**Driverless forklift for paired crate pallets**

**Who and why**
- Crate-pooling depots move stacked plastic crates from twin outfeed lanes to platforms, day and night.
- They run and repair their own trucks. They want one trip to carry two pallets, with no driver.

**The load**
- Two 1,200 × 800 mm four-way pallets side by side, entered from the long side, centres 1,500 mm apart.
- Crates are 600 × 400 mm, four equal stacks per pallet. Load height is 1.55 to 1.75 m with the pallet.
- 1,200 kg in all at a 500 mm load centre. A single 600 kg pallet may ride on either side.
- Stacks must stay upright in an emergency stop.

**Performance**
- Travel 1.5 m/s; lift 2,000 mm at 120 mm/s laden.
- Pick from the floor. Platforms are solid to the floor, so keep 150 mm between the chassis and a load being set down.
- Correct a 60 mm sideways error without driving again.
- Four hours between charges at 20 loads an hour, each carried 100 m and lifted 1.3 m.

**Limits**
- Laden: 2.5 m long, through doors 3.0 m wide and 3.0 m high.
- Parked empty: 2.5 m high.
- Unladen mass: 2.8 t (suspended floor).
- Indoors, smooth concrete, drain slopes to 3%.

**Must fit**
- Depot forks: ISO 2328 class 2A hooks.
- Charging stations: 48 V, 100 A, contacts centred 455 mm above the floor, on the truck's left.
- ISO 3691-4.

**Upkeep**
- A dead truck can be towed and its load lowered.
- Wearing parts are changed on site without welding.

**Making it**
- 120 a year, by a plate-and-welding shop with lathes and mills.
- No press tools; two simple moulds at most.

The designer's answer:

**A load wider than the truck**

Two pallets at 1,500 mm centres make a load 2.7 m wide and 0.8 m deep. That decides the layout before anything else.

Support legs outside the load would each need about 160 mm for rail and wheel. The truck would then be 3.02 m wide, too wide for the door. A counterbalanced truck with a fixed mast keeps the load out in front all the time. With the body I need, that comes to 2.88 m, against 2.5 m allowed.

So I take a reach stacker. Its legs stay narrow and the mast rolls 630 mm between them. Retracted, the load rides over the legs and the laden truck is 2.25 m long. At full reach the fork face is 210 mm ahead of the wheel guards. The wide frame may go down to the floor only there, and the safety controller enforces it. With 1° of forward tilt it passes the guards by little more than 10 mm, which is tight.

Full reach is also the stability case. The load centre is then 836 mm ahead of the load axle, so 1,200 kg makes 9.8 kNm. Against it I put the 250 kg battery and two flame-cut counterweights of about 100 kg each beside the drive wheel. I estimate that 460 kg stays on the drive wheel and that the truck tips at about 2,000 kg. The relief valve, at 125 bar, stalls the forks near 1,800 kg, and a pressure sensor ends lifting at 110% of rated load.

**Lifting**

A single-stage mast would carry its upper rollers to 2,554 mm, above the parking limit. Two stages with chains move the forks twice as far as the rams, so 1,000 mm of ram stroke gives 2,000 mm.

The payload plus about 610 kg of carriage and attachment hangs on two leaf chains of 49 kN each: 98 / 17.8 = 5.5 times the load. Doubled, and with the inner mast added, that is 37 kN on two 50 mm pistons, or 94 bar. At 60 mm/s the rams take 14 l/min, about 2.2 kW of oil power. The 8.6 kW pump motor is well oversized for that.

The mast rails are 140 × 55 × 16 mm channel. The load and attachment make about 12.8 kNm, or 53 MPa in each rail. Eight 18 mm spring pins carry this moment into the reach carriage, about 12 kN each, and the M12 bolts only clamp. The mast can therefore be craned out.

A single pallet is the worse case sideways. With side shift it sits 830 mm off centre and, with the shifted attachment, makes 5.3 kNm. Over a 370 mm roller pitch that is 14 kN against the rail's web. I put flat bronze pads in the roller bores there, at about 10 MPa. Laser-cut shims under them take up the weldments' scatter.

The reach cylinder is 50/36. Its greatest push is 24.5 kN over 1,405 mm between pins. A 25 mm rod would buckle at 20 kN; the 36 mm rod holds over three times the push.

**Four forks and eight stacks**

The fork bars are 2,160 mm long with class 2A lips, and carry forks 510 and 990 mm each side of the middle. That centres each pair on its pallet. Lowered, the blades lie 34 to 74 mm above the floor, inside the pallet's opening. They are 720 mm long, so they don't poke through the far side. Beyond the uprights the bars see about 115 MPa with 300 kg on each fork.

Two 60 mm guide rods give tilt and side shift together. The frame slides along both, the upper one is the tilt pivot, and a cylinder pushes the lower one 380 mm below. Tilt needs about 10.3 kNm and has 13.4 kNm. The rods are worked hard. A single pallet at full shift puts about 24 kN on the outer bush, 212 mm outside the cheek: 5.1 kNm, or 240 MPa. They are hardened shafting, since the bronze bushes slide on them under that load.

The brake gives 60 Nm × 20 / 0.1715 m = 7.0 kN at the wheel, which stops 3.7 t at 0.19 g, and the lighter truck with a single pallet at 0.23 g. A free stack 0.4 m deep and 1.6 m high goes over at 0.25 g. That is too close for swaying plastic crates. A tall backrest would help in one direction only. I press on the stacks from above with an aluminium frame on two sliding tubes. Its two long rails sit 30 and 550 mm ahead of the fork face, one over each row. The cylinder pulls 1.5 kN at a reduced 50 bar. The frame is rigid, so a short stack among tall ones isn't held. Two pallets may differ by 200 mm, so the frame must be split into a half for each, with its own cylinder and guides, whose room and strength have still to be worked out. The computer lets the truck drive with lifted pallets only when both load switches over each one have tripped, so it doesn't carry off a pair of unequal height.

**Driving, steering and stopping**

One driven, steered wheel carries the rear. At ±90° it turns the truck about a point between the load wheels. Two fixed drive wheels would need two motors and gearboxes in the same housing.

Rolling and a 3% slope take 1.8 kN; the motor's rated 540 Nm at the wheel gives 3.1 kN. Turning on the spot needs roughly 15 kN × 0.6 × 34 mm = 310 Nm, and the steering gives 400 Nm. Both motor seats and the slewing-ring seat are milled in one set-up, since they fix the gear centres.

Each load wheel sees up to 17 kN. The 40 mm stub runs at about 108 MPa. The outer of its two bearings takes 11 kN against a 26 kN static rating.

Scanners at the rear corners look 100 mm above the floor, over the bumper. Lidars on the reach carriage cover the lane between the legs and the strips beside the wheels. Any stop opens two contactors in series, drops the brake and cuts the valve supply. The strips just ahead of the leg noses are seen only by the upper lidars, so a foot there could be run over. Each nose needs a safety edge that stops the truck, clear of the lowered frame and at most 60 mm deep to keep 150 mm at platforms, and a forks-first speed low enough to stop within that depth. At full side shift the lowered frame crosses the inner 65 mm of a nose and leaves little more than 10 mm for an edge there, so the edge's shape, its lead and that speed have still to be worked out; I must still defend these strips in the safety assessment.

**Making, assembly and service**

At 120 a year the structure is mostly laser-cut S355 and S235 plate, sawn channel and tube, welded, with bores finished after welding where pins and bushes must line up. Stubs, hubs and most ram parts are turned. Only the vacuum-formed ABS hood and the rotationally moulded HDPE tank need moulds. Forks, gearbox, motors, rollers, valves and sensors are bought.

Three hoses and two cables cross the reach stroke in an energy chain. Two of the hoses and both cables, one by way of a junction box on the mast, go on over a middle sheave to the carriage.

Assembly starts with the chassis, then the reach carriage from the leg tips and the drive unit from below. Power electrics, motors, pump, tank and battery follow. The mast is craned in, then come the wide frame, hold-down, portal and covers. To change the drive unit, the depot must raise the rear by about 430 mm.

**Check against the brief**

- **Payload:** met by hand calculation for static bending of the stubs and fork bars, and of the mast rails fore and aft: 53 to 115 MPa, where S355 of these thicknesses yields at 325 MPa or more. Not shown are fatigue of the fork bars at their welds, strength and fatigue of the guide rods at the dimples for their set screws, and sideways bending of the mast rails under a single pallet. These must be calculated before release, and the sections enlarged if they fail; the legs, the welds and stability are to be tested.
- **Load height:** met; the pads suit loads from 1.38 to 1.98 m.
- **Stacks upright in a stop:** not met for two pallets of unequal height, with which the truck refuses to drive; otherwise to be tested.
- **Speeds and lift:** 120 mm/s and 2,000 mm are met by design. 1.5 m/s is met only drive end first with the mast retracted; forks first, the safety controller allows 0.3 m/s, or less if the nose edges need it.
- **Floor picking and platform gap:** met, 210 mm, of which the edges on the leg noses may take 60 mm.
- **Sideways correction:** met, ±80 mm.
- **Four hours:** driving out and back and lifting take about 145 kJ a load, so 80 loads at 70% efficiency need 4.6 kWh. With some 0.8 kWh for electronics that is 5.4 kWh from a 9.6 kWh battery; to be tested. The pace of 20 loads an hour is missed: of 180 s a load, driving 200 m takes 133 s, lifting and lowering 22 s and four reach strokes 17 s. The 8 s left are too few for turns, slow approaches and the hold-down: two quarter turns at 0.3 m/s alone take over 15 s. An empty return at 2 m/s would save only 17 s. Would 15 loads an hour do, which leave 68 s?
- **Laden size:** met; 2.25 m long, 2.7 m wide over the pallets, and 2.54 m high with the tallest load and the forks half a metre up.
- **Parked height:** met, 2.27 m.
- **Mass:** met on estimate. The pieces add up to 2.48 t, 0.32 t under the limit. Stability relies on this figure, so a lighter truck would need ballast.
- **Slopes:** traction met at 3%.
- **Forks and charging:** met; class 2A bars, and 48 V, 100 A contacts on the left at 455 mm.
- **ISO 3691-4:** not met ahead of the leg noses; otherwise to be tested.
- **Dead truck:** met for towing with the drive wheel straight, missed with it turned and for lowering with the mast retracted. The wheel may stop at up to 90°, and nothing turns it without power, so the steering needs a hand drive. Two screws release the brake, and a knob on the lift valve lowers the forks. With the mast retracted, though, the load comes down only to just above the legs, not to the floor. The reach cylinder needs a hand pump and hand valve to run the mast out first. Its rear port lies inside the drive housing and its valve between drive motor and bulkhead, so a place where their couplings can be reached has still to be worked out.
- **Repairs without welding:** met for wheels, rollers, pads, bushes, seals and chains. Missed for the tracks: the leg channels, mast rails and hold-down channels are parts of weldments. Mast and wide frame weldments can be exchanged whole, from spares; the leg channels need screwed-in running strips and smaller rollers, whose strength must be worked out.
- **Volume and tooling:** tooling met, with two moulds and no press tools; 120 a year isn't shown until the shop's hours for each truck are added up.

The model doesn't yet have the split hold-down, the nose edges, the hand pump with its valve, the steering's hand drive or the running strips; all five are needed before release.

design.py (build123d, millimetres) builds the pieces and their assembly, and ends with product, the parts list, where each made piece names the folder of its shop programs. Its other words: bodies: what moves as one, the first standing still; joins: how the copies of a body hold; joints: a tree, each at 0 in the pose drawn; stops: copies that meet at the end of a range; loops: pins that close a linkage; couples: gears, screws, belts and cables; rolls: how it runs on the floor; cables: drawn only; order: each copy with the way it comes from, and how far; show: about six seconds of the product at work; along: threaded on before the wire is fixed; carries: the load of its use; yearly: how many are made in a year; spec: the ratings, loads, sizes and flows of such a product; drives: what moves each axis; tools: tool points with their payload; unit: two parts of one bought reducer or screw. Part 1 of 6:

FILE: design.py
"""Driverless reach stacker with a wide four-fork frame and a hold-down frame for stacks of crates.

x runs across, y toward the forks, z up. Plates of a weldment are drawn about the datum of their link,
turned pieces and bought units about their own axis or mounting face.
"""

from collections import defaultdict
from contextlib import contextmanager
from functools import cache
from math import acos, atan2, cos, degrees, hypot, pi, radians, sin, tan

from build123d import *


# ---------------------------------------------------------------- sizes
# Chassis
BODY_HALF, REAR_Y = 410, 45
BOW_X, BOW_ANGLE, BOW_R, CORNER_R = 205, 16, 600, 140
FLOOR_Z, SKIRT_T, SKIRT_END_Y = 50, 12, 330
LASHING_D, LASHING_Z, LASHING_ANGLE, SLEW_NIPPLE_AT = 21, 155, 57, (-115, 280)
SHELF_Z, SHELF_T = 470, 25
SHELF_TOP = SHELF_Z + SHELF_T
BULKHEAD_Y, BULKHEAD_T, BODY_TOP = 475, 25, 1002
BAY_Y, BAY_END_Y, BAY_Z, BAY_WALL_T = BULKHEAD_Y + BULKHEAD_T, 810, 250, 12
FLANK_T = 20
BAY_HALF = BODY_HALF - FLANK_T
CORNER_T, PAD_AT = 20, (320, 280)  # anti-tip pads
WEIGHT_X, WEIGHT_Z, WEIGHT_T = 305, 265, 200  # counterweights
WEIGHT_BOLTS_Z = (WEIGHT_Z + 50, WEIGHT_Z + 150)
HOSE_SLOT_X, HOSE_SLOT_Y, HOSE_WINDOW_Z, HOSE_CLAMP_PITCH, CLAMP_H = 185, 440, 160, 132, 18
BATTERY_SLOT, BATTERY_SLOT_AT, TRIM_T = (130, 30), (-30, 968), 2
LID_T, LID_LAP, LID_SCREWS_Y, LID_EYES = 3, 4, (540, 770), [(-265, 745), (265, 745)]
BATTERY_SCREWS = [(-250, 820), (250, 820)]
BUFFERS, BUFFER_H = [(-200, 285), (200, 285)], 25
FANS, FAN_SIZE, FAN_H, FAN_HOLE_D, FAN_PITCH = [(-132, 112), (132, 112)], 92, 38, 84, 82.5

RAIL_H, RAIL_W, RAIL_T = 140, 55, 16
RAIL_GAP = 5
ROLLER_D, ROLLER_W, ROLLER_BORE, ROLLER_COLLAR = 107.5, 30, 60, 9.5  # rollers come in steps of 0.5, and are picked to suit the rails
SIDE_ROLLER_D, SIDE_ROLLER_W, SIDE_PLAY, ROLLER_SHIM_T = 32, 26, 0.3, 2
HOLDER_D, HOLDER_SCREWS, HOLDER_SCREW_Z = 50, [(-18, -9.5), (18, 9.5)], 16
SIDE_ROLLER_Z = RAIL_GAP + RAIL_W - RAIL_T - SIDE_PLAY - SIDE_ROLLER_D / 2 - ROLLER_COLLAR - ROLLER_SHIM_T
THRUST_PAD_L = SIDE_ROLLER_Z + SIDE_ROLLER_D / 2
SEAT_D, STUB_COLLAR, STUB_SPIGOT_D, STUB_SPIGOT_L, STUB_HOLE_D = 40, 13.5, 12, 6, 12.3

# Legs and load wheels
LEG_Y, LEG_END_Y, LEG_TUBE_END_Y, LEG_TOP = 300, 1840, 1625, 200
LEG_W, LEG_H, LEG_WALL = 100, 150, 8
LEG_X, LEG_RAIL_Z = BODY_HALF + RAIL_W, LEG_TOP - RAIL_H / 2
AXLE_Y, WHEEL_D, WHEEL_W, HUB_D, AXLE_PLATE_T = 1745, 210, 80, 180, 20
WHEEL_GAP, BEARING_D, BEARING_W, BEARING_PITCH = 3, 80, 18, 48  # size 208 bearings
BEARING_SEAT_D = BEARING_D - 0.024  # N7
TYRE_PRESS = 0.3  # the rims are so much over the bores of the free tyres, which are drawn as pressed on
GUARD_R, GUARD_T, GUARD_SLOPE = 117, 8, 7
HUB_RECESS_D, HUB_RECESS, CAP_LIP_D = 112, 4, 90  # a lever gets under the lip of the hub cap
END_STOP_W, END_STOP_H, END_STOP_PITCH, END_BUFFER_X = 40, 90, 50, -2

# Drive and steering
DRIVE_Y, TYRE_D, TYRE_W, RIM_D = 265, 343, 136, 203.2
WHEEL_BOLT_PCD, RIM_WEB = 100, 18
HELICAL_RATIO, BEVEL_RATIO, LAYSHAFT_X = 4, 5, -105
GEAR_Z, GEAR_W, MODULE, GEAR_TEETH, PINION_TEETH, BACKLASH = 400, 30, 3, 96, 20, 0.2
PINION_X = MODULE * (GEAR_TEETH + PINION_TEETH) / 2
GEAR_BORE, GEAR_PCD, SLEW_D, SLEW_PCD, SLEW_H, SLEW_PILOT = 160, 195, 300, 270, 35, 3
SLEW_SEAT_D = SLEW_D + 0.03  # H7
ANGLE_SENSOR_TURN, ANGLE_SENSOR_HOLES = 45, 84
MOTOR_SPIGOT_D, MOTOR_PCD, MOTOR_H, BRAKE_H, BRAKE_PCD = 160, 222, 320, 55, 130
STEER_SPIGOT_D, STEER_BOLT_PITCH, STEER_SHAFT_D = 70, 80, 22

# Hydraulics and power electrics
PUMP_AT, PUMP_FEET, PUMP_BOLT_PCD, MOUNT_H, PUMP_BRACKET_H, PUMP_BRACKET_T = (-262, 270), (120, 224), 146, 20, 110, 4
TANK_AT, TANK_SIZE, TANK_WALL, STRAP_X, STRAP_PITCH = (312, 254), (145, 220, 305), 4, 280, 256
FILLER_AT, TANK_PORTS, TANK_HOLE_D, SUMP = (35, 5), [(35, 72), (35, -55)], 24.5, (60, 110, 18)  # suction and return
FILTER_Y, FILTER_Z, FILTER_D, FILTER_HOLES, FILTER_FEET, FILTER_BRACKET_T = 116, 155, 62, 44, [(-62, 92), (62, 92)], 4
VALVE_Z, VALVE_SIZE, VALVE_PITCH, VALVE_BOLT_X, VALVE_BOLT_Z, CAVITY_Y = 510, (170, 80, 100), 42, 74, 10, -48
COIL_D, COIL_H, VALVE_H = 37, 42, 105
# Cartridge cavity SAE 10, four-way (C-10-4), with a 7/8-14 UNF thread; depths count from the block's top
CAVITY_THREAD, CAVITY_PITCH, CAVITY_THREAD_L = 22.225, 1.814, 14
CAVITY_SEAT_D, CAVITY_SEAT_L, CAVITY_SEAT_ANGLE, CAVITY_LEAD = 23.95, 2.5, 15, 20  # the O-ring's tapered seat is that of an ISO 11926-1 port
CAVITY_STEPS = [(20.4, 23.3), (19.05, 39.6), (17.48, 55.4), (15.88, 63.5)]  # diameter and depth
CAVITY_PORTS, CAVITY_PORT_D, CAVITY_DRAIN = (18.3, 34.1, 50), 6.8, (12.5, 79)
CHECK_PLUG_D, CHECK_Y, CHECK_L = 18, -22, 9  # the load check lies in the lift's feed, behind a plug
PLUG_L, PLUG_SUNK, TAP_LEAD = 7.5, 0.5, 2.5
GALLERY_D, PRESSURE_GALLERY, TANK_GALLERY = 10.5, (-16, VALVE_SIZE[2] - CAVITY_PORTS[1]), (CAVITY_Y, 27)
BANJO_H, BANJO_L, FERRULE_L = 12, 26, 50
HEAT_Z, HEAT_H, HEAT_T = 680, 270, 10
HEAT_SCREWS = [(x, z) for x in (-370, 0, 370) for z in (HEAT_Z + 20, HEAT_Z + HEAT_H - 20)]
CONTROLLER_X, CONTROLLER_Z, CONTROLLER_HOLES = 245, 815, (180, 210)
STEER_CONTROLLER_AT, STEER_CONTROLLER_HOLES = (75, 874), (90, 134)
CONTACTORS, CONTACTOR_HOLES = [(-85, 860), (-18, 860)], (56, 94)
FUSE_AT, BRANCH_FUSES_AT, FUSE_HOLES = (-110, 742), (105, 740), (0, 100)  # upright, beside the room into which the cartridges are drawn out
JUNCTION_X, JUNCTION_Z, SAFE_JUNCTION_Z, JUNCTION_HOLES = 300, 620, 545, (110, 50)
SOCKET_PITCH, SOCKET_ROWS, TRUNK_SOCKET_PITCH = 22, 46, 30
ISOLATOR_HOLES = (120, 80)
HORN_AT = (-150, 630)
TRUNK_AT, SCANNER_CABLE_AT = (398, 604), (283, 180)

STEER_RANGE, REACH_RANGE, LIFT_RANGE = (-90, 90), (-295, 335), (-240, 760)
TILT_RANGE, SHIFT_RANGE, HOLD_RANGE = (-1, 4), (-80, 80), (-100, 500)

# Reach carriage and mast; y counts from the middle of the rails
MAST_Y, MAST_HALF, MAST_Z, MAST_L = 1315, 300, 60, 1510
CHEEK_T, SIDE_T, BRIDGE_T, SHIM_T = 15, 25, 15, 1
CHEEK_X = MAST_HALF + SHIM_T + CHEEK_T
SIDE_X = BODY_HALF - RAIL_GAP - SIDE_T
REACH_Z0, REACH_Z1, REACH_ROLLERS_Y = 78, 182, (-415, 35)
REACH_RAM_X, REACH_PIN_Y, REACH_BASE_Y = (CHEEK_X + SIDE_X) / 2, -30, 215
REACH_BORE, REACH_ROD_D, REACH_BEAM = 50, 36, 80  # the rod buckles at 3.6 times the cylinder's greatest push
REACH_SPARE = 10  # of the cylinder's stroke beyond each end; the buffers give 7 when the laden mast meets them at full speed
END_STOP_Y = MAST_Y + REACH_ROLLERS_Y[1] + REACH_RANGE[1] + ROLLER_D / 2 + BUFFER_H + END_STOP_W / 2
REACH_SWITCHES_Y, LIFT_SWITCH_AT, ZONE_SWITCH_HOLES, ZONE_SWITCH_H = (-160, -85), (-140, -108), 52, 60
LANE_LIDAR_Y, LANE_LIDAR_W, LANE_LIDAR_HOLES, LANE_LEAD_Y = 64, 56, 40, 14
PIN_D, PIN_L, EYE_W, LUG_T = 20, 95, 62, 15
MAST_PINS, SHEAR_PIN_D = [(y, z) for y in (-30, 30) for z in (250, 520)], 18  # beside the side rollers' track; they carry the mast's moment, and the bolts only clamp
MAST_BOLTS = [(y, z) for y in (-30, 30) for z in (290, 480)]
TIE_Y, TIE_H, TIE_T, TIES_Z = -185, 110, 10, (230, 490, 780, 1460)
RAM_X, RAM_Y, RAM_Z, RAM_BORE, RAM_D, ROD_D = 240, -134, 280, 50, 60, 40
RAM_BASE_H, PISTON_H, GLAND_H, RAM_HEAD_H = 56, 50, 50, 70
RAM_STROKE = LIFT_RANGE[1] - LIFT_RANGE[0]
ANCHOR_Z, ANCHOR_T, TEE_X, MAST_JUNCTION_AT = 860, 15, -70, (130, TIES_Z[1] + TIE_H / 2)
ANCHOR_THREAD, ANCHOR_H = 48, 90  # each anchor takes up 33, and the two of a chain over 3% of its length
INNER_X, INNER_Z = MAST_HALF - RAIL_W - RAIL_GAP, MAST_Z - LIFT_RANGE[0]
INNER_ROLLERS_Z, CROSSHEAD_T, TOP_STOP_T = (70, 440), 50, 12
SHEAVE_Y, SHEAVE_Z, SHEAVE_PITCH_D, SHEAVE_W, CHAIN_X, CHAIN_D = -80, 1380, 120, 36, 92, 14
SHEAVE_FLANGE_D, HOSE_SHEAVE_W, KEEPER_GAP, KEEPER_T = 142, 42, 3, 6
SHEAVE_LUG_T, SHEAVE_OFFSET, SHEAVE_BOLTS_Y = 25, STUB_COLLAR + BEARING_W / 2, (-62, -12)
SHEAVE_BOLTS = [(SHEAVE_OFFSET + SHEAVE_LUG_T / 2, SHEAVE_Y + y) for y in SHEAVE_BOLTS_Y]
ROD_L = INNER_Z + MAST_L - CROSSHEAD_T - (RAM_Z + RAM_BASE_H + PISTON_H - LIFT_RANGE[0])
FRONT_SENSOR_Y, FRONT_SENSOR_HOLES, SENSOR_GUARD_H, FOOT_LIDAR_X, FOOT_LIDAR_HOLES = 20, 70, 150, 16, 50
WIRE_ENCODER_AT, WIRE_ENCODER_HOLES, REACH_ENCODER_X, REACH_BEAM_Y = (-30, 410), 96, 90, -140
REACH_BEAM_TOP, WIRE_H = LEG_RAIL_Z + REACH_BEAM / 2, 22

# Energy chain across the reach stroke
CARRIER_X, CARRIER_W, CARRIER_H, CARRIER_WALL, CARRIER_R = -50, 73, 24, 8, 63
CARRIER_END_L, CARRIER_HOLES, CARRIER_FIXED_Y, CARRIER_MOVING_Y, CARRIER_BEND_Y = 40, 90, 920, MAST_Y - 235, 729
TROUGH_X, TROUGH_END_Y, TROUGH_H, TROUGH_T = (-230, 20), 1050, 30, 4
CARRIER_LOW = FLOOR_Z + TROUGH_T + CARRIER_H / 2
CARRIER_HIGH = CARRIER_LOW + 2 * CARRIER_R

# Fork carriage; z counts from its lower rollers
CARRIAGE_Z, CARRIAGE_ROLLERS_Z, PLATE_T = 610, (0, 370), 25
CARRIAGE_X = INNER_X - RAIL_W - RAIL_GAP - PLATE_T
OVERTRAVEL = INNER_Z + MAST_L - (CARRIAGE_Z + CARRIAGE_ROLLERS_Z[1] + LIFT_RANGE[1] + ROLLER_D / 2)  # from full lift to the top stops
GUIDE_Y, GUIDE_Z, GUIDE_PITCH, GUIDE_D, GUIDE_L, BUSH_D = 155, 20, 380, 60, 780, 70
DIMPLE_DEPTH, GUIDE_LEAD = 4, (2.5, 9)  # the set screws lock into the guide rods, whose ends are tapered
TILT_BASE_Y, CARRIAGE_SHELF_Z = -15, 110
SELECTOR_Z, SELECTOR_HOLES = 350, (120, 130)
TILT_BORE, SHIFT_BORE, SHIFT_ROD_D = 60, 50, 30

# Tilt frame, wide frame and hold-down; y and z count from the lower guide rod
TILT_GAP, TILT_PLAY, THRUST_WASHER_D, THRUST_RECESS = 5, 0.2, 84, 1.5  # on each side, between cheek and carriage
TILT_CHEEK_X = CARRIAGE_X - TILT_GAP - PLATE_T
SHIFT_PILOT_D, SHIFT_PILOT_L, SHIFT_DOWEL_AT, DOWEL_D, DOWEL_L = 36, 6, (23, 28), 8, 24
SHIFT_RAM_Z, SHIFT_RAM_HOLES, SHIFT_LUG_X = GUIDE_PITCH / 2, 48, 270
BACK_Y, BACK_T, UPPER_BACK_Z, BACK_PLATE_Z = 65, 20, (295, 455), (605, 875)
LOWER_BACK_HALF = LEG_X - SHIFT_RANGE[1] - 15  # at full side shift it stays 15 from the wheel guards
FRAME_JUNCTION_AT, FRAME_LEADS_AT, FRAME_HOSES_AT = (220, 545), (220, 615), (25, 335)
HOLD_ENCODER_AT, TILT_SENSOR_AT, TILT_SENSOR_HOLES, LUG_RIM = (-120, 700), (105, 545), 56, 55
UPRIGHT_X, UPRIGHT_Y, UPRIGHT_H, UPRIGHT_W, UPRIGHT_T, UPRIGHT_Z = 395, 125, 80, 50, 6, (-80, 1070)
BAR_Y, BAR_L, BAR_H, BAR_T, BAR_Z = UPRIGHT_Y + UPRIGHT_H / 2, 2160, 75, 70, -40
CLASS_2_SPAN, LIP_W, LIP_H, CLASS_2_DROP = 407, 16, 13, 76  # ISO 2328 class 2A
TINES_X, TINE_W, TINE_T, TINE_L, SHANK_H = (-990, -510, 510, 990), 100, 40, 720, 535
HOOK_W, HOOK_H, HOOK_PLAY = 36, 35, 0.5
SLIDER_X, SLIDER_W, SLIDER_WALL, SLIDER_Z = 310, 60, 5, (55, 1640)
PUCKS_Z, PUCK_THROW, PUCK_SEAT, PUCK_SHIM_T, PUCK_PLAY = (95, 525), 2, 27, 3, (0.6, 0.8)  # play at each flange and at the web
HOLD_RAM_Y, HOLD_RAM_L, CROSSBAR_Z, BRACKET_T = 123, 750, 1355, 15
FRAME_L, FRAME_W, FRAME_Y, FRAME_Z, PROFILE = 2600, 560, 285, 1295, 40
PAD_X, PAD_W, PAD_T = (150, 1290), 36, 10
NUT_HEAD = 1.5  # the frame is drawn up against the heads of the arms' rivet nuts
ARM_Z = FRAME_Z + PROFILE + NUT_HEAD
FRAME_RUNGS_X = [s * x for s in (-1, 1) for x in (SLIDER_X, 820, (FRAME_L - PROFILE) / 2)]
FRAME_RAILS_Y = (FRAME_Y + PROFILE / 2, FRAME_Y + FRAME_W - PROFILE / 2)
SWITCH_X, SWITCH_PLATE_L, SWITCH_PLATE_PITCH = 970, 240, 200
DISTRIBUTOR_X, DISTRIBUTOR_HOLES = 235, (56, 0)
CAMERA_Y, CAMERA_HOLES, FORK_JUNCTION_AT = 27, (110, 0), (-150, 415)
HEEL_SENSOR_X, HEEL_SENSOR_Z, HEEL_SENSOR_HOLES, TIP_SENSOR, TINE_PLUG_Z = 750, -45, (56, 0), (20, 30, 8), 390

# Portal and control box
POST_W, POST_D, POST_WALL, POST_Y, PORTAL_TOP = 50, 120, 4, 370, 1930
POST_X = BODY_HALF + POST_W / 2
POST_BOLTS, POST_HOLES = [(450, z) for z in (350, 630, 715)], [(450, 1185), (420, 1720)]
BEAM_Z, DUCT_Z, DUCT_W = 1175, 1316, 25
GUSSET_SCREWS = [(340, 1263), (340, DUCT_Z + DUCT_W / 2), (255, 1263)]
BOX_HALF, BOX_Y, BOX_Z, BOX_H, BOX_T, BOX_CHAMFER = 455, 175, 1365, 370, 2, (70, 80)
BOX_BACK_T, BOX_LIP_Y = 3, 352
BOX_LID_SCREWS, BOX_SIDE_SCREW, BOX_TAB_W = [(x, BOX_LIP_Y) for x in (-380, 380)], (348, 1430), 20
BOX_BOLTS_Z, BOX_TRUNK_Z = (1410, 1690), 1600
PANEL_HOLE = 22.3  # IEC 60947-5-1
SCREEN_Z, SCREEN_HOLES, BUTTON_Z, BUTTON_PITCH = 1648, (120, 90), 1537, 62
SIDE_PANEL_Y, LENS_Z, LENS_HOLES, STOP_Z, START_Z, KEY_Z = 305, 1660, 70, 1550, 1478, 1412
TOWER_AT = (-285, 280)
COMPUTER_AT, COMPUTER_HOLES = (250, 1570), (230, 120)
SAFETY_AT, SAFETY_HOLES = (-280, 1470), (150, 70)
CONVERTER_AT, CONVERTER_HOLES = (-10, 1440), (150, 50)
FUSE_BLOCK_AT, FUSE_BLOCK_HOLES = (30, 1540), (140, 0)
VALVE_RELAY_AT, KEY_RELAY_AT, RELAY_HOLES = (-145, 1450), (135, 1432), (0, 80)
BOARD_AT, BOARD_SIZE, BOARD_T, STANDOFF_H = (-150, 1630), (196, 90), 1.6, 10
BOARD_HOLES = [(u, v) for u in (-93, 0, 93) for v in (-40, 40)]
LIDAR_POST, LIDAR_POST_Z, LIDAR_PLATE_T, LIDAR_POST_PITCH, LIDAR_HOLES = 80, (1740, 2120), 10, 62, 90
LIDAR_Y = POST_Y - LIDAR_POST / 2
LIDAR_LEAD_HOLE = 19  # its lead passes into the top beam, clear of the cover of the box
LIDAR_BOLTS = [(x, PORTAL_TOP - POST_W / 2) for x in (-29, 29)]
POST_ANGLE_T, POST_ANGLE_X, POST_ANGLE_Z = 3, 30, 45  # its screws, from the corner between post and box
LINE_LAMP_Z, LINE_LAMP_SCREWS_Y = 1910, (410, 470)
SPOT_X, SPOT_HOLES, BEAM_OUTLET_X, DOME_AT, DOME_HOLES = 285, 56, 360, (345, 1815), 70

# Covers and outside fittings
SHELL_T, SHELL_Z, SHELL_TOP, EAR_TOP, SHELL_SCREW_Z, SHELL_SCREW_ANGLE = 2, 325, 765, 950, 385, 8
HOOD_T, HOOD_RIM, HOOD_TOP, HOOD_SCREWS = 3.2, 745, 1005, [(-150, 452), (150, 452)]
HOOD_RESTS_Y = 270
LOUVRES_Y, LOUVRES_Z, LOUVRE_W = (228, 322), range(515, 726, 14), 8
HUMP_X, CUP_AT, CUP_D, CUP_DEPTH, TRAY_SIZE, TRAY_DEPTH = (140, 220), (-258, 385), 100, 15, (160, 150), 4
HOOD_ROWS = [  # z, half width, corner radius, y of the shoulders, y of the hump
    (725, 409.5, 139, 45, 45), (750, 408, 138, 47, 47), (775, 406.5, 136, 49, 48.5), (797, 405.5, 130, 54, 50.5), (815, 404.5, 118, 66, 53),
    (829, 403.5, 103, 86, 56), (848, 402.5, 88, 108, 61), (876, 401, 75, 126, 70), (908, 399.5, 66, 143, 83), (938, 398, 60, 162, 100),
    (964, 396, 55, 183, 121), (984, 392, 52, 204, 145), (996, 385, 48, 223, 169), (1002, 376, 44, 238, 191), (1005, 363, 40, 254, 213)]
BUMPER_Y, BUMPER_CORNER, BUMPER_CHAMFER, BUMPER_Z, BUMPER_T = 10, 335, 125, (47, 80), 4  # it lies under the plane of the scanners, which is 100 high
BUMPER_SCREW_X, BUMPER_SCREW_OUT, BUMPER_LUG_T = 95, 16, 15
SCANNER_EDGE, SCANNER_Z, SCANNER_HOLES, SCANNER_BRACKET_T = ((561, 294), (464, 169)), 150, 50, 4
SCANNER_BRACKET_SCREWS, SCANNER_SIDE_SCREWS, SCANNER_TAB = [(LEG_X + LEG_W / 2, y) for y in (345, 445)], [(455, 128), (455, 168)], (430, 480, 112)
CHARGER_Y, CHARGER_Z, CHARGER_H, CHARGER_PROUD, CHARGER_HOLES = 680, 440, 260, 60, (170, 70)
CHARGER_SCREWS = [(CHARGER_Y + y, CHARGER_Z + z) for y in (-80, 80) for z in (-CHARGER_H / 2 - 18, CHARGER_H / 2 + 18)]

PITCH = {3: 0.5, 4: 0.7, 5: 0.8, 6: 1, 8: 1.25, 10: 1.5, 12: 1.75, 14: 1.5, 16: 2, 18: 1.5, 20: 2.5, 22: 1.5}  # M14 and M18 ports and M22 buttons are fine threads
CLEAR = {3: 3.4, 4: 4.5, 5: 5.5, 6: 6.6, 8: 9, 10: 11, 12: 13.5, 16: 17.5, 20: 24}
RIVET_HOLE, CLINCH_HOLE = {5: 7.1, 6: 9.1, 8: 11.1, 10: 13.1}, 6.4
S235, S355, DC01, C45, CRMO = "mild steel S235", "structural steel S355", "steel DC01", "steel C45", "alloy steel 42CrMo4"
ALU, ALU_PROFILE, SHAFTING = "aluminium 6061-T6", "aluminium 6063-T6", "hardened shaft steel"
BLACK, RED, ZINC = "#1b1b1e paint", "#c4182c paint", "zinc steel"

# ---------------------------------------------------------------- sketches and features
X, Y, Z = Vector(1, 0, 0), Vector(0, 1, 0), Vector(0, 0, 1)
AXES = {"x": X, "y": Y, "z": Z}
SIDES = (-1, 1)
CUT = Mode.SUBTRACT


def spot(axis, level, u, v):
    """A point in the plane square to an axis: (u, v) is (y, z), (x, z) or (x, y)."""
    return Vector({"x": (level, u, v), "y": (u, level, v), "z": (u, v, level)}[axis])


def sketch(axis, level, corners):
    """A closed outline through corners (u, v) or (u, v, radius), facing along the axis."""
    points, ends, edges = [spot(axis, level, *c[:2]) for c in corners], [], []
    for k, (point, corner) in enumerate(zip(points, corners)):
        radius = corner[2] if len(corner) > 2 else 0
        back, on = (points[k - 1] - point).normalized(), (points[(k + 1) % len(points)] - point).normalized()
        half = acos(max(-1, min(1, back.dot(on)))) / 2
        run = radius / tan(half) if radius else 0
        ends.append((point + back * run, point + on * run, radius and point + (back + on).normalized() * (radius / sin(half) - radius)))
    for k, (first, last, middle) in enumerate(ends):
        if (first - ends[k - 1][1]).length > 1e-6:
            edges.append(Edge.make_line(ends[k - 1][1], first))
        if (first - last).length > 1e-6:
            edges.append(Edge.make_three_point_arc(first, middle, last))
    face = Face(Wire(edges))
    return face if face.normal_at().dot(AXES[axis]) > 0 else -face


def rect(u0, u1, v0, v1, radius=0):
    return [(u0, v0, radius), (u1, v0, radius), (u1, v1, radius), (u0, v1, radius)]


def centred(width, height, radius=0, middle=(0, 0)):
    return rect(middle[0] - width / 2, middle[0] + width / 2, middle[1] - height / 2, middle[1] + height / 2, radius)


def mirrored(half):
    """The corners of a right half, preceded by those of the left half."""
    return [(-c[0], *c[1:]) for c in half[::-1]] + list(half)


def beside(path, distance):
    """The path that runs at a distance to the left of another, with its radii."""
    out = []
    for k, (u, v, *radius) in enumerate(path):
        legs = [(b[0] - a[0], b[1] - a[1]) for a, b in zip(path[max(k - 1, 0):k + 1], path[max(k - 1, 0) + 1:k + 2])]
        (au, av), (bu, bv) = [(du / hypot(du, dv), dv / hypot(du, dv)) for du, dv in (legs[0], legs[-1])]
        reach, left = distance / (1 + au * bu + av * bv), au * bv - av * bu > 0
        out.append((u - (av + bv) * reach, v + (au + bu) * reach, *[r and (r - distance if left else r + distance) for r in radius]))
    return out


def band(path, thickness):
    """The section of a bent sheet that lies to the left of a path."""
    return list(path) + beside(path, thickness)[::-1]


def grid(width, height, middle=(0, 0)):
    """Four hole centres, or two if one pitch is 0."""
    return sorted({(middle[0] + a * width / 2, middle[1] + b * height / 2) for a in SIDES for b in SIDES})


def circle_of(pitch_d, count, first=0):
    return [(pitch_d / 2 * cos(a), pitch_d / 2 * sin(a)) for a in (radians(first + 360 * k / count) for k in range(count))]


def rounds(axis, level, d, centres):
    return [Face(Wire.make_circle(d / 2, Plane(spot(axis, level, *c), z_dir=AXES[axis]))) for c in centres]


def boss(axis, d, start, end, centres=((0, 0),), mode=Mode.ADD):
    extrude(rounds(axis, min(start, end), d, centres), abs(end - start), dir=AXES[axis], mode=mode)


def holes(axis, d, start, end, centres=((0, 0),)):
    """Plain holes; one of a metric screw's own diameter is tapped."""
    boss(axis, d, start, end, centres, CUT)


def tapped(axis, d, mouth, end, centres=((0, 0),), pitch=None):
    """Blind tapped holes, drilled three pitches deeper than the thread."""
    pitch = pitch or PITCH[d]
    holes(axis, d, mouth, end, centres)
    holes(axis, round(d - pitch + 0.001, 1), mouth, end + (3 * pitch if end > mouth else -3 * pitch), centres)


def drilled(d, point, direction, depth):
    """A slanted hole."""
    extrude(Face(Wire.make_circle(d / 2, Plane(point, z_dir=direction))), depth, dir=direction, mode=CUT)


def block(x0, x1, y0, y1, z0, z1, radius=0, mode=Mode.ADD):
    extrude(sketch("z", z0, rect(x0, x1, y0, y1, radius)), z1 - z0, mode=mode)


def lathe(corners, mode=Mode.ADD):
    """Revolves a half section of (radius, z) about z."""
    revolve(sketch("y", 0, corners), Axis.Z, mode=mode)


def sleeve(bore, outside, z0, z1, lead=0.5):
    """The half section of a ring with lead-in chamfers."""
    a, b = bore / 2, outside / 2
    return [(a + lead, z0), (b - lead, z0), (b, z0 + lead), (b, z1 - lead), (b - lead, z1), (a + lead, z1), (a, z1 - lead), (a, z0 + lead)]


def tube(axis, width, height, wall, start, end, middle=(0, 0)):
    extrude(sketch(axis, start, centred(width, height, 2 * wall, middle)), end - start)
    extrude(sketch(axis, start, centred(width - 2 * wall, height - 2 * wall, wall, middle)), end - start, mode=CUT)


def channel(height, width, wall):
    """A channel's section: the back at u = 0, the flanges toward -u."""
    half = [(-width, height / 2 - wall), (-width, height / 2), (0, height / 2)]
    return half + [(u, -v) for u, v in half[::-1]] + [(-wall, wall - height / 2), (-wall, height / 2 - wall)]


def teeth(count, level):
    """The outline of a spur gear with a tooth on +x."""
    pitch_r = MODULE * count / 2
    base, root, tip = pitch_r * cos(radians(20)), pitch_r - 1.25 * MODULE, pitch_r + MODULE
    involute = lambda r: tan(acos(min(base / r, 1))) - acos(min(base / r, 1))
    half = lambda r: (pi * MODULE / 2 - BACKLASH) / (2 * pitch_r) + involute(pitch_r) - involute(r)
    polar = lambda r, a: Vector(r * cos(a), r * sin(a), level)
    low, edges = max(base, root + 0.25 * MODULE), []
    foot = half(low) + 0.2 * MODULE / root
    for k in range(count):
        a, step = 2 * pi * k / count, 2 * pi / count
        for s in SIDES:
            edges.append(Edge.make_line(polar(root, a + s * foot), polar(low, a + s * half(low))))
            edges.append(Edge.make_three_point_arc(*[polar(r, a + s * half(r)) for r in (low, (low + tip) / 2, tip)]))
        edges.append(Edge.make_line(polar(tip, a - half(tip)), polar(tip, a + half(tip))))
        edges.append(Edge.make_line(polar(root, a + foot), polar(root, a + step - foot)))
    face = Face(Wire(edges))
    return face if face.normal_at().Z > 0 else -face


# ---------------------------------------------------------------- the parts list
PIECES = {}


def made(name, material, finish, **more):
    """Lists a piece that the shop makes."""
    PIECES[name] = {"folder": name.lower().replace(" ", "_").replace("-", "_"), "material": material, "finish": finish, **more}
    return cache


def bought(name, sold_as, grams, finish, material="steel", **more):
    """Lists a unit that is bought."""
    PIECES[name] = {"bought": sold_as, "grams": grams, "finish": finish, "material": material, **more}
    return cache


def threads(d, axis, start, end, centres=((0, 0),), male=False, pitch=None):
    return [{"male": male, "d": d, "pitch": pitch or PITCH[d], "from": list(spot(axis, start, *c)), "to": list(spot(axis, end, *c))} for c in centres]


# ---------------------------------------------------------------- chassis
def body_plan(end_y, inset=0):
    """The outline of the drive housing, from the left side round the rear to the right side."""
    corner_y = REAR_Y + (BODY_HALF - BOW_X) * tan(radians(BOW_ANGLE))
    return beside(mirrored([(BOW_X, REAR_Y, BOW_R), (BODY_HALF, corner_y, CORNER_R), (BODY_HALF, end_y)]), inset)


def on_bow(side, z):
    """Where a screw of the red shell meets the skirt, and the way that faces out there."""
    out = Vector(side * sin(radians(SHELL_SCREW_ANGLE)), -cos(radians(SHELL_SCREW_ANGLE)), 0)
    return Vector(side * (BOW_X - BOW_R * tan(radians(BOW_ANGLE / 2))), REAR_Y + BOW_R, z) + out * BOW_R, out


def on_corner(side, z, angle=45):
    """The same on the skirt's corner, so many degrees round from the rear."""
    out = Vector(side * sin(radians(angle)), -cos(radians(angle)), 0)
    centre_y = body_plan(SKIRT_END_Y)[-2][1] + CORNER_R * tan(radians(45 - BOW_ANGLE / 2))
    return Vector(side * (BODY_HALF - CORNER_R), centre_y, z) + out * CORNER_R, out


@made("Bulkhead", S355, BLACK)
def make_bulkhead():
    notch = [(BAY_HALF, LEG_RAIL_Z - 40), (REACH_RAM_X - 45, LEG_RAIL_Z - 40, 12), (REACH_RAM_X - 45, LEG_RAIL_Z + 70, 12), (BAY_HALF, LEG_RAIL_Z + 70)]
    front = BULKHEAD_T
    with BuildPart() as part:
        extrude(sketch("y", 0, [(-BAY_HALF, FLOOR_Z), (BAY_HALF, FLOOR_Z), *notch, (BAY_HALF, BODY_TOP), (-BAY_HALF, BODY_TOP)]), front)
        extrude(sketch("y", 0, centred(110, 80, 20, (-HOSE_SLOT_X, HOSE_WINDOW_Z))), front, mode=CUT)  # hoses to the mast
        holes("y", 6, 0, front, grid(HOSE_CLAMP_PITCH, 0, (-HOSE_SLOT_X, HOSE_WINDOW_Z)))
        extrude(sketch("y", 0, centred(*BATTERY_SLOT, 14, BATTERY_SLOT_AT)), front, mode=CUT)  # battery cables
        holes("y", CLEAR[20], 0, front, [(s * WEIGHT_X, z) for s in SIDES for z in WEIGHT_BOLTS_Z])
        holes("y", 8, 0, front, HEAT_SCREWS + grid(2 * VALVE_BOLT_X, 0, (0, VALVE_Z + VALVE_BOLT_Z)) + [HORN_AT])
        holes("y", 6, 0, front, [c for s in SIDES for z in (JUNCTION_Z, SAFE_JUNCTION_Z) for c in grid(JUNCTION_HOLES[0], 0, (s * JUNCTION_X, z))])
        holes("y", 6, 0, front, [(REACH_ENCODER_X, REACH_BEAM_TOP + WIRE_H)])
    return part.part


@made("Flank", S355, BLACK)
def make_flank():
    t, low = FLANK_T / 2, LEG_TOP - 12
    with BuildPart() as part:
        extrude(sketch("x", -t, [(SKIRT_END_Y, FLOOR_Z), (BAY_Y, FLOOR_Z), (BAY_Y, low, 10), (BAY_END_Y, low), (BAY_END_Y, BODY_TOP),
                                 (BULKHEAD_Y, BODY_TOP), (BULKHEAD_Y, HOOD_RIM - 5, 4), (SKIRT_END_Y, HOOD_RIM - 5, 10)]), FLANK_T)
        holes("x", 40, -t, t, [TRUNK_AT])
        holes("x", 12, -t, t, POST_BOLTS)
        holes("x", 40, -t, t, [(CHARGER_Y, CHARGER_Z)])  # to the charging block on the left, and the isolator on the right
        holes("x", 6, -t, t, CHARGER_SCREWS + grid(*ISOLATOR_HOLES, (CHARGER_Y, CHARGER_Z)))
        tapped("z", 6, BODY_TOP, BODY_TOP - 12, [(0, y) for y in LID_SCREWS_Y])
    return part.part


@made("Skirt", S235, BLACK)
def make_skirt():
    with BuildPart() as part:
        extrude(sketch("z", FLOOR_Z, band(body_plan(SKIRT_END_Y), SKIRT_T)), SHELF_Z - FLOOR_Z)
        holes("x", 24.5, -BODY_HALF, BODY_HALF, [SCANNER_CABLE_AT])  # scanner and bumper cables
        holes("y", 6, REAR_Y, REAR_Y + SKIRT_T, [SLEW_NIPPLE_AT])
        for s in SIDES:
            for d, (point, out) in ((6, on_bow(s, SHELL_SCREW_Z)), (LASHING_D, on_corner(s, LASHING_Z, LASHING_ANGLE))):
                drilled(d, point + out, -out, SKIRT_T + 2)
    return part.part


ANGLE_SENSOR = Pos(0, DRIVE_Y, 0) * Rot(0, 0, ANGLE_SENSOR_TURN) * Pos(PINION_X, 0, 0)


def shelf_plate():
    """The shelf before the seat of the slewing ring is milled."""
    middle = (0, DRIVE_Y)
    about = lambda centres, at=middle: [(at[0] + u, at[1] + v) for u, v in centres]
    tongue = [(BAY_HALF, SKIRT_END_Y), (BAY_HALF, BULKHEAD_Y), (-BAY_HALF, BULKHEAD_Y), (-BAY_HALF, SKIRT_END_Y)]
    with BuildPart() as part:
        extrude(sketch("z", 0, body_plan(SKIRT_END_Y, 8) + tongue), SHELF_T)
        holes("z", MOTOR_SPIGOT_D + 0.1, 0, SHELF_T, [middle])
        holes("z", STEER_SPIGOT_D + 0.1, 0, SHELF_T, [(PINION_X, DRIVE_Y)])
        for s in SIDES:
            extrude(sketch("z", 0, rect(s * HOSE_SLOT_X - 35, s * HOSE_SLOT_X + 35, HOSE_SLOT_Y - 22, BULKHEAD_Y + 20, 15)), SHELF_T, mode=CUT)
        extrude(sketch("z", 0, centred(SUMP[0] + 4, SUMP[1] + 4, 22, TANK_AT)), SHELF_T, mode=CUT)
        holes("z", CLEAR[12], 0, SHELF_T, about(circle_of(SLEW_PCD, 6, 30)))
        holes("z", 10, 0, SHELF_T, about(circle_of(MOTOR_PCD, 4, 45)))
        holes("z", 8, 0, SHELF_T, grid(STEER_BOLT_PITCH, STEER_BOLT_PITCH, (PINION_X, DRIVE_Y)) + grid(*PUMP_FEET, PUMP_AT))
        holes("z", 8, 0, SHELF_T, grid(0, STRAP_PITCH, (STRAP_X, TANK_AT[1])) + FILTER_FEET)
        holes("z", FAN_HOLE_D, 0, SHELF_T, FANS)
        tapped("z", 4, SHELF_T, SHELF_T - 10, [c for fan in FANS for c in grid(FAN_PITCH, FAN_PITCH, fan)])
        holes("z", 6, 0, SHELF_T, [tuple((ANGLE_SENSOR * Pos(*c)).position)[:2] for c in grid(0, ANGLE_SENSOR_HOLES)])
    return part.part


@made("Shelf", S355, BLACK)
def make_shelf():
    plate = shelf_plate()
    with BuildPart() as part:
        add(plate)
        holes("z", SLEW_SEAT_D, 0, SLEW_PILOT, [(0, DRIVE_Y)])  # it centres the drive unit under both motors
    return part.part


@bought("Fan", "axial fan 92 x 38, 24 V 8 W, 150 m3/h, with thermostat, finger guard and filter", 210, "black plastic", "PBT-GF30")
def make_fan():  # it blows up through the shelf; its blades are left out
    half = FAN_SIZE / 2
    with BuildPart() as part:
        block(-half, half, -half, half, 0, FAN_H, 4)
        holes("z", FAN_HOLE_D + 4, 0, FAN_H)
        boss("z", 36, 4, FAN_H)
        for r in (26, 35):
            lathe(rect(r - 1, r + 1, FAN_H - 3, FAN_H))
        block(1 - half, half - 1, -2, 2, FAN_H - 3, FAN_H)
        block(-2, 2, 1 - half, half - 1, FAN_H - 3, FAN_H)
        holes("z", CLEAR[4], 0, FAN_H, grid(FAN_PITCH, FAN_PITCH))
    return part.part


@bought("Shelf trim", "self-adhesive rubber edge trim for 25 plate, 170 long", 14, "black rubber", "rubber NBR")
def make_shelf_trim():
    with BuildPart() as part:
        extrude(sketch("z", 0, band(mirrored([(35, HOSE_SLOT_Y - 22, 15), (35, BULKHEAD_Y - 1)]), TRIM_T)), SHELF_T)
    return part.part


@bought("Slot trim", "self-adhesive rubber edge trim for 25 plate, 300 long", 24, "black rubber", "rubber NBR")
def make_slot_trim():
    with BuildPart() as part:
        extrude(sketch("y", 0, centred(*BATTERY_SLOT, 14)), BULKHEAD_T)
        extrude(sketch("y", 0, centred(*(size - 2 * TRIM_T for size in BATTERY_SLOT), 14 - TRIM_T)), BULKHEAD_T, mode=CUT)
    return part.part


def line_clamp(pitch, length, width):
    """A clamp on a wall, with the slot in which its rubber insert grips the lines."""
    with BuildPart() as part:
        block(-pitch / 2 - 9, pitch / 2 + 9, -15, 15, 0, CLAMP_H, 4)
        block(-length / 2, length / 2, -width / 2, width / 2, 0, CLAMP_H, width / 2 - 0.1, CUT)
        holes("z", CLEAR[6], 0, CLAMP_H, grid(pitch, 0))
    return part.part


@bought("Reach line clamp", "split entry clamp with strain relief, for five lines", 70, "black plastic", "PA6")
def make_reach_line_clamp():
    return line_clamp(HOSE_CLAMP_PITCH, 60, 12.4)


@made("Chain trough", S235, BLACK)
def make_chain_trough():  # the energy chain rolls down in it, beside the lines that feed it
    (left, right), t = TROUGH_X, TROUGH_T
    with BuildPart() as part:
        extrude(sketch("y", BAY_Y, band([(left, TROUGH_H), (left, 0, 2 * t), (right, 0, 2 * t), (right, TROUGH_H)], t)), TROUGH_END_Y - BAY_Y)
        holes("z", 6, 0, t, grid(CARRIER_HOLES, 0, (CARRIER_X, CARRIER_FIXED_Y)))
    return part.part


@bought("Energy chain end", "end bracket with strain relief, for an energy chain 57 x 18 inside, R63, 700 long", 60, "black plastic", "PA6")
def make_energy_chain_end():
    half, end = CARRIER_W / 2, CARRIER_END_L / 2
    with BuildPart() as part:
        block(-half, half, -end, end, 0, CARRIER_H)
        block(-CARRIER_HOLES / 2 - 8, CARRIER_HOLES / 2 + 8, -12, 12, 0, 6, 4)
        block(CARRIER_WALL - half, half - CARRIER_WALL, -end, end, 3, CARRIER_H - 3, mode=CUT)
        holes("z", CLEAR[6], 0, 6, grid(CARRIER_HOLES, 0))
    return part.part


@made("Corner floor", S355, BLACK)
def make_corner_floor():
    bow, corner, end = body_plan(SKIRT_END_Y, SKIRT_T)[-3:]
    start_x, t = 298, CORNER_T / 2
    start_y = corner[1] - (corner[0] - start_x) * tan(radians(BOW_ANGLE))
    with BuildPart() as part:
        extrude(sketch("z", -t, [(start_x, start_y), corner, end, (235, SKIRT_END_Y, 20), (235, 150, 20)]), CORNER_T)
        holes("z", 12, -t, t, [PAD_AT])
    return part.part


@made("Bay floor", S355, BLACK)
def make_bay_floor():
    with BuildPart() as part:
        block(-BAY_HALF, BAY_HALF, 0, BAY_END_Y - BAY_WALL_T - BAY_Y, -20, 0)
    return part.part


@made("Bay wall", S355, BLACK)
def make_bay_wall():
    with BuildPart() as part:
        extrude(sketch("y", 0, rect(-BAY_HALF, BAY_HALF, BAY_Z - 35, BODY_TOP)), BAY_WALL_T)
        holes("y", CLEAR[10], 0, BAY_WALL_T, BATTERY_SCREWS)
        holes("y", 8, 0, BAY_WALL_T, BUFFERS)
    return part.part


@made("Hood angle", S235, BLACK)
def make_hood_angle():
    with BuildPart() as part:
        extrude(sketch("x", -25, [(0, 0), (-40, 0), (-40, -8), (-8, -8), (-8, -40), (0, -40)]), 50)
        holes("z", 6, -8, 0, [(0, HOOD_SCREWS[0][1] - BULKHEAD_Y)])
    return part.part


@made("Counterweight", S235, BLACK)
def make_counterweight():
    t = WEIGHT_T / 2
    with BuildPart() as part:
        extrude(sketch("z", -t, [(-80, 0), (-80, -265, 20), (-120, -305, 20), (-120, -412, 10), (80, -358, 115), (80, 0)]), WEIGHT_T)
        tapped("y", 20, 0, -36, [(0, z - WEIGHT_Z - t) for z in WEIGHT_BOLTS_Z])
    return part.part


@made("Anti-tip pad", S355, ZINC)
def make_anti_tip_pad():
    with BuildPart() as part:
        lathe([(CLEAR[12] / 2, 0), (29, 0), (30, 1), (30, 24), (25, 30), (10, 30), (10, 15), (CLEAR[12] / 2, 15)])
    return part.part


def clevis_lug(height):
    t = LUG_T / 2
    with BuildPart() as part:
        extrude(sketch("x", -t, [(-30, 0), (30, 0), (30, height + 26, 15), (-30, height + 26, 15)]), LUG_T)
        holes("x", PIN_D + 0.04, -t, t, [(0, height)])
        holes("z", 8, height, height + 26)
    return part.part


@made("Reach lug", S355, BLACK)
def make_reach_lug():
    return clevis_lug(LEG_RAIL_Z - FLOOR_Z - CORNER_T)


@made("Leg channel", S355, BLACK)
def make_leg_channel():
    with BuildPart() as part:
        extrude(sketch("y", 0, [(-u, v) for u, v in channel(RAIL_H, RAIL_W, RAIL_T)]), LEG_END_Y - LEG_Y)
        holes("x", 12, 0, RAIL_T, grid(0, END_STOP_PITCH, (END_STOP_Y - LEG_Y, 0)))
    return part.part


@made("Leg tube", S355, BLACK)
def make_leg_tube():
    with BuildPart() as part:
        tube("y", LEG_W, LEG_H, LEG_WALL, 0, LEG_TUBE_END_Y - LEG_Y)
        holes("z", 8, LEG_H / 2 - LEG_WALL, LEG_H / 2, [(0, y - LEG_Y) for x, y in SCANNER_BRACKET_SCREWS])
        holes("x", 8, -LEG_W / 2, LEG_W / 2, [(y - LEG_Y, z - LEG_TOP + LEG_H / 2) for y, z in SCANNER_SIDE_SCREWS])  # both walls alike, so that one tube suits both legs
    return part.part


@made("Leg cap", S355, BLACK)
def make_leg_cap():
    with BuildPart() as part:
        extrude(sketch("y", -4, centred(LEG_W - 2 * LEG_WALL - 0.4, LEG_H - 2 * LEG_WALL - 0.4, LEG_WALL)), 8)
        holes("y", 8.5, -4, 4, [(0, -45)])  # vent and drain
    return part.part


def guard_path(start_y):
    """The inside of the wheel guard, about the load axle: up from the leg, over the wheel and down in front."""
    height = lambda y: GUARD_R / cos(radians(GUARD_SLOPE)) + y * tan(radians(GUARD_SLOPE))
    return [(start_y, height(start_y)), (GUARD_R, height(GUARD_R), GUARD_R), (GUARD_R, -15)]


@made("Axle plate", S355, BLACK)
def make_axle_plate():
    t, rear, low = AXLE_PLATE_T / 2, LEG_TUBE_END_Y - AXLE_Y, FLOOR_Z - WHEEL_D / 2
    with BuildPart() as part:
        extrude(sketch("x", -t, [(rear, low), *guard_path(rear)[:2], (GUARD_R, low, 30)]), AXLE_PLATE_T)
        holes("x", SEAT_D + 0.5, -t, t)
    return part.part


@made("Wheel guard", S235, BLACK)
def make_wheel_guard():
    width = AXLE_PLATE_T + WHEEL_GAP + WHEEL_W + 2
    start_y = (LEG_TOP - WHEEL_D / 2 - GUARD_R / cos(radians(GUARD_SLOPE))) / tan(radians(GUARD_SLOPE))
    with BuildPart() as part:
        extrude(sketch("x", -width / 2, band(guard_path(start_y), GUARD_T)), width)
    return part.part


@made("Stub axle", S355, "steel")
def make_stub_axle():
    r, end = SEAT_D / 2, WHEEL_GAP + BEARING_PITCH + BEARING_W - 0.5
    with BuildPart() as part:
        lathe([(0, -12), (r - 1, -12), (r, -11), (r, 0), (26, 0), (26, WHEEL_GAP), (r, WHEEL_GAP), (r, end - 1), (r - 1, end), (0, end)])
        tapped("z", 10, end, end - 24)
    return part.part

@made("Wheel hub", S355, "#2e2422 paint")
def make_wheel_hub():
    r, seat, land, floor = (HUB_D + TYRE_PRESS) / 2, BEARING_SEAT_D / 2, 35, WHEEL_W - HUB_RECESS
    with BuildPart() as part:
        lathe([(seat + 1, 0), (r - 1, 0), (r, 1), (r, WHEEL_W - 1), (r - 1, WHEEL_W), (HUB_RECESS_D / 2, WHEEL_W), (HUB_RECESS_D / 2 - HUB_RECESS, floor),
               (seat + 1, floor), (seat, floor - 1), (seat, BEARING_PITCH), (land, BEARING_PITCH), (land, BEARING_W), (seat, BEARING_W), (seat, 1)])
    return part.part


@made("Hub cap", S355, "#2e2422 paint")
def make_hub_cap():  # its shoulder stops on the hub, and leaves a pry groove under the lip
    r, lip = BEARING_SEAT_D / 2 + 0.048, CAP_LIP_D / 2
    with BuildPart() as part:
        lathe([(0, 0), (lip - 0.5, 0), (lip, -0.5), (lip, -2), (r + 2, -2), (r + 2, -HUB_RECESS), (r, -HUB_RECESS), (r, -13), (r - 1, -14), (r - 3, -14), (r - 3, -3), (0, -3)])
    return part.part


@made("Bearing spacer", S355, "steel")
def make_bearing_spacer():
    with BuildPart() as part:
        lathe(sleeve(SEAT_D + 0.3, 50, 0, BEARING_PITCH - BEARING_W))
    return part.part


@made("Axle washer", S355, ZINC)
def make_axle_washer():
    with BuildPart() as part:
        lathe([(5.5, 0), (24.5, 0), (25, 0.5), (25, 8.5), (24.5, 9), (11.2, 9), (5.5, 3.3)])
    return part.part


@bought("Load tyre", "polyurethane press-on tyre 210 x 80, bore 180", 1500, "#b5623c plastic", "polyurethane")
def make_load_tyre():
    band_r = (HUB_D + TYRE_PRESS) / 2 - 0.045
    with BuildPart() as part:
        lathe([(band_r, 0), (WHEEL_D / 2, 0, 5), (WHEEL_D / 2, WHEEL_W, 5), (band_r, WHEEL_W)])
    return part.part


BEARING = "sealed filling-slot ball bearing 208-2Z 40 x 80 x 18, static rating 26 kN"


@bought("Bearing inner ring", BEARING, 140, "steel")
def make_bearing_inner_ring():
    with BuildPart() as part:
        lathe(sleeve(SEAT_D, 56, 0, BEARING_W))
    return part.part


@bought("Bearing outer ring", BEARING, 230, "steel")
def make_bearing_outer_ring():
    with BuildPart() as part:
        lathe(sleeve(56.1, BEARING_D, 0, BEARING_W))
    return part.part


@made("End stop", S355, ZINC)
def make_end_stop():  # it carries the buffer that the front roller meets
    half = END_STOP_W / 2
    with BuildPart() as part:
        block(-half, half, -half, half, -END_STOP_H / 2, END_STOP_H / 2)
        holes("x", CLEAR[12], -half, half, grid(0, END_STOP_PITCH))
        tapped("y", 8, -half, 12 - half, [(END_BUFFER_X, 0)])
    return part.part


@bought("Buffer", "rubber buffer 40 x 25 with M8 stud, 70 Shore A, 500 N/mm", 55, "black rubber", "rubber NR", threads=threads(8, "z", 0, -10, male=True))
def make_buffer():
    with BuildPart() as part:
        lathe([(0, -10), (4, -10), (4, 0), (20, 0), (20, BUFFER_H, 3), (0, BUFFER_H)])
    return part.part


@made("Switch cam", S355, BLACK)
def make_switch_cam():  # one at each end of the reach, on the right leg
    with BuildPart() as part:
        extrude(sketch("x", 0, [(-20, 0), (20, 0), (20, 44, 4), (-20, 44, 4)]), 8)
    return part.part


# ---------------------------------------------------------------- drive and steering
GEARBOX = "helical and bevel gearbox 20:1 for an upright motor and a 343 wheel"
AXLE_Z, FLANGE_X = TYRE_D / 2, -TYRE_W / 2
HELICAL_Z, INPUT_R = 362, -LAYSHAFT_X / (1 + HELICAL_RATIO)
BEVEL_R = 70
GEAR_BOLTS = circle_of(GEAR_PCD, 6, 30)


@bought("Gearbox case", GEARBOX, 26000, "#2a2c30 paint", "cast iron", threads=threads(10, "z", GEAR_Z, GEAR_Z - 16, GEAR_BOLTS))
def make_gearbox_case():
    head_z = TYRE_D + 9
    with BuildPart() as part:
        boss("z", 240, head_z, GEAR_Z)
        boss("z", 184, head_z, GEAR_Z - 8, [(LAYSHAFT_X, 0)])
        boss("z", GEAR_BORE - 0.03, GEAR_Z, GEAR_Z + GEAR_W + 8)  # it centres the ring gear and the slewing ring
        extrude(sketch("x", -172, [(-88, AXLE_Z - 82, 72), (88, AXLE_Z - 82, 72), (58, head_z), (-58, head_z)]), 172 + FLANGE_X - 14)
        holes("z", 172, HELICAL_Z - 2, HELICAL_Z + 20, [(LAYSHAFT_X, 0)])
        holes("z", 2 * INPUT_R + 4, HELICAL_Z - 0.1, HELICAL_Z + 20)
        holes("z", 40.1, HELICAL_Z, GEAR_Z + GEAR_W + 8)
        holes("z", 30.1, AXLE_Z + 70, HELICAL_Z, [(LAYSHAFT_X, 0)])
        holes("z", 33, AXLE_Z + 44, AXLE_Z + 74, [(LAYSHAFT_X, 0)])
        holes("x", 2 * BEVEL_R + 4, -142, -118, [(0, AXLE_Z)])
        holes("x", 50.1, -164, FLANGE_X, [(0, AXLE_Z)])
        holes("z", 10, GEAR_Z - 16, GEAR_Z, GEAR_BOLTS)
    return part.part


@bought("Gearbox input", GEARBOX, 500, "steel")
def make_gearbox_input():
    with BuildPart() as part:
        lathe([(0, 0), (INPUT_R - 0.1, 0), (INPUT_R - 0.1, 18.4), (INPUT_R + 1.9, 18.4), (INPUT_R + 1.9, 19.9), (20, 19.9), (20, 78), (13, 78),
               (12.5, 77.5), (12.5, 43), (0, 43)])
        block(0, 15.8, -4, 4, 43, 78, mode=CUT)  # keyway for DIN 6885 8 x 7
    return part.part


@bought("Gearbox layshaft", GEARBOX, 3600, "steel")
def make_gearbox_layshaft():
    low, wheel_r = AXLE_Z + 47 - HELICAL_Z, INPUT_R * HELICAL_RATIO - 0.1
    with BuildPart() as part:
        lathe([(0, low), (10, low), (BEVEL_R / BEVEL_RATIO, low + 25), (15, low + 28), (15, 0), (wheel_r, 0), (wheel_r, 18), (0, 18)])
    return part.part


@bought("Gearbox output", GEARBOX, 4900, "steel", threads=threads(12, "z", 0, -12, circle_of(WHEEL_BOLT_PCD, 6)))
def make_gearbox_output():
    face = LAYSHAFT_X - BEVEL_R / BEVEL_RATIO - 0.5 - FLANGE_X
    with BuildPart() as part:
        lathe([(0, -94), (25, -94), (25, face - 20), (BEVEL_R, face - 20), (BEVEL_R, face), (25, face), (25, -12), (65, -12), (65, 0),
               (24.95, 0), (24.95, 9), (24, 10), (0, 10)])
        holes("z", 12, -12, 0, circle_of(WHEEL_BOLT_PCD, 6))
    return part.part


@made("Drive rim", S355, BLACK)
def make_drive_rim():
    r = (RIM_D + TYRE_PRESS) / 2
    with BuildPart() as part:
        lathe([(26, 0), (r - 1, 0), (r, 1), (r, TYRE_W - 1), (r - 1, TYRE_W), (87, TYRE_W), (86, TYRE_W - 1), (86, RIM_WEB), (25, RIM_WEB), (25, 1)])
        holes("z", CLEAR[12], 0, RIM_WEB, circle_of(WHEEL_BOLT_PCD, 6))
    return part.part


@bought("Drive tyre", "polyurethane press-on tyre 343 x 136, bore 203.2", 13000, "#b5623c plastic", "polyurethane")
def make_drive_tyre():
    band_r = (RIM_D + TYRE_PRESS) / 2 - 0.045
    with BuildPart() as part:
        lathe([(band_r, 0), (TYRE_D / 2, 4, 12), (TYRE_D / 2, TYRE_W - 4, 12), (band_r, TYRE_W)])
    return part.part


@made("Ring gear", CRMO, "steel")
def make_ring_gear():
    with BuildPart() as part:
        extrude(teeth(GEAR_TEETH, 0), GEAR_W)
        lathe([(0, 0), (GEAR_BORE / 2 + 1, 0), (GEAR_BORE / 2, 1), (GEAR_BORE / 2, GEAR_W), (0, GEAR_W)], CUT)
        holes("z", CLEAR[10], 0, GEAR_W, GEAR_BOLTS)
    return part.part


@made("Pinion", CRMO, "steel")
def make_pinion():
    r = STEER_SHAFT_D / 2 + 0.015
    with BuildPart() as part:
        extrude(teeth(PINION_TEETH, 0), GEAR_W + 2)
        lathe([(0, 0), (r, 0), (r, GEAR_W + 1.5), (r + 0.5, GEAR_W + 2), (0, GEAR_W + 2)], CUT)
        block(0, 13.8, -3, 3, 0, GEAR_W + 2, mode=CUT)  # keyway for DIN 6885 6 x 6
    return part.part


SLEW = "sealed slewing ball bearing 160 x 300 x 43, with a centring rim"
SLEW_TOP = SLEW_H + 5 + SLEW_PILOT


@bought("Slewing inner ring", SLEW, 5500, "steel")
def make_slewing_inner_ring():
    with BuildPart() as part:
        lathe([(GEAR_BORE / 2, 0), (115, 0), (115, 14), (119, 20), (115, 26), (115, SLEW_H), (GEAR_BORE / 2, SLEW_H)])
        holes("z", CLEAR[10], 0, SLEW_H, GEAR_BOLTS)
        holes("z", 18, SLEW_H - 11, SLEW_H, GEAR_BOLTS)
    return part.part


@bought("Slewing outer ring", SLEW, 7500, "steel", threads=threads(12, "z", SLEW_TOP, 5, circle_of(SLEW_PCD, 6, 30)))
def make_slewing_outer_ring():
    r = SLEW_D / 2
    with BuildPart() as part:
        lathe([(115.1, 5), (r, 5), (r, SLEW_TOP - 0.5), (r - 0.5, SLEW_TOP), (115.1, SLEW_TOP), (115.1, 26), (119.1, 20), (115.1, 14)])
        holes("z", 12, 5, SLEW_TOP, circle_of(SLEW_PCD, 6, 30))
    return part.part


MOTOR = "AC traction motor 48 V 6 kW 30 Nm with temperature sensor"
BRAKE = "spring-applied brake 24 V 50 W 60 Nm, with two hand-release screws"
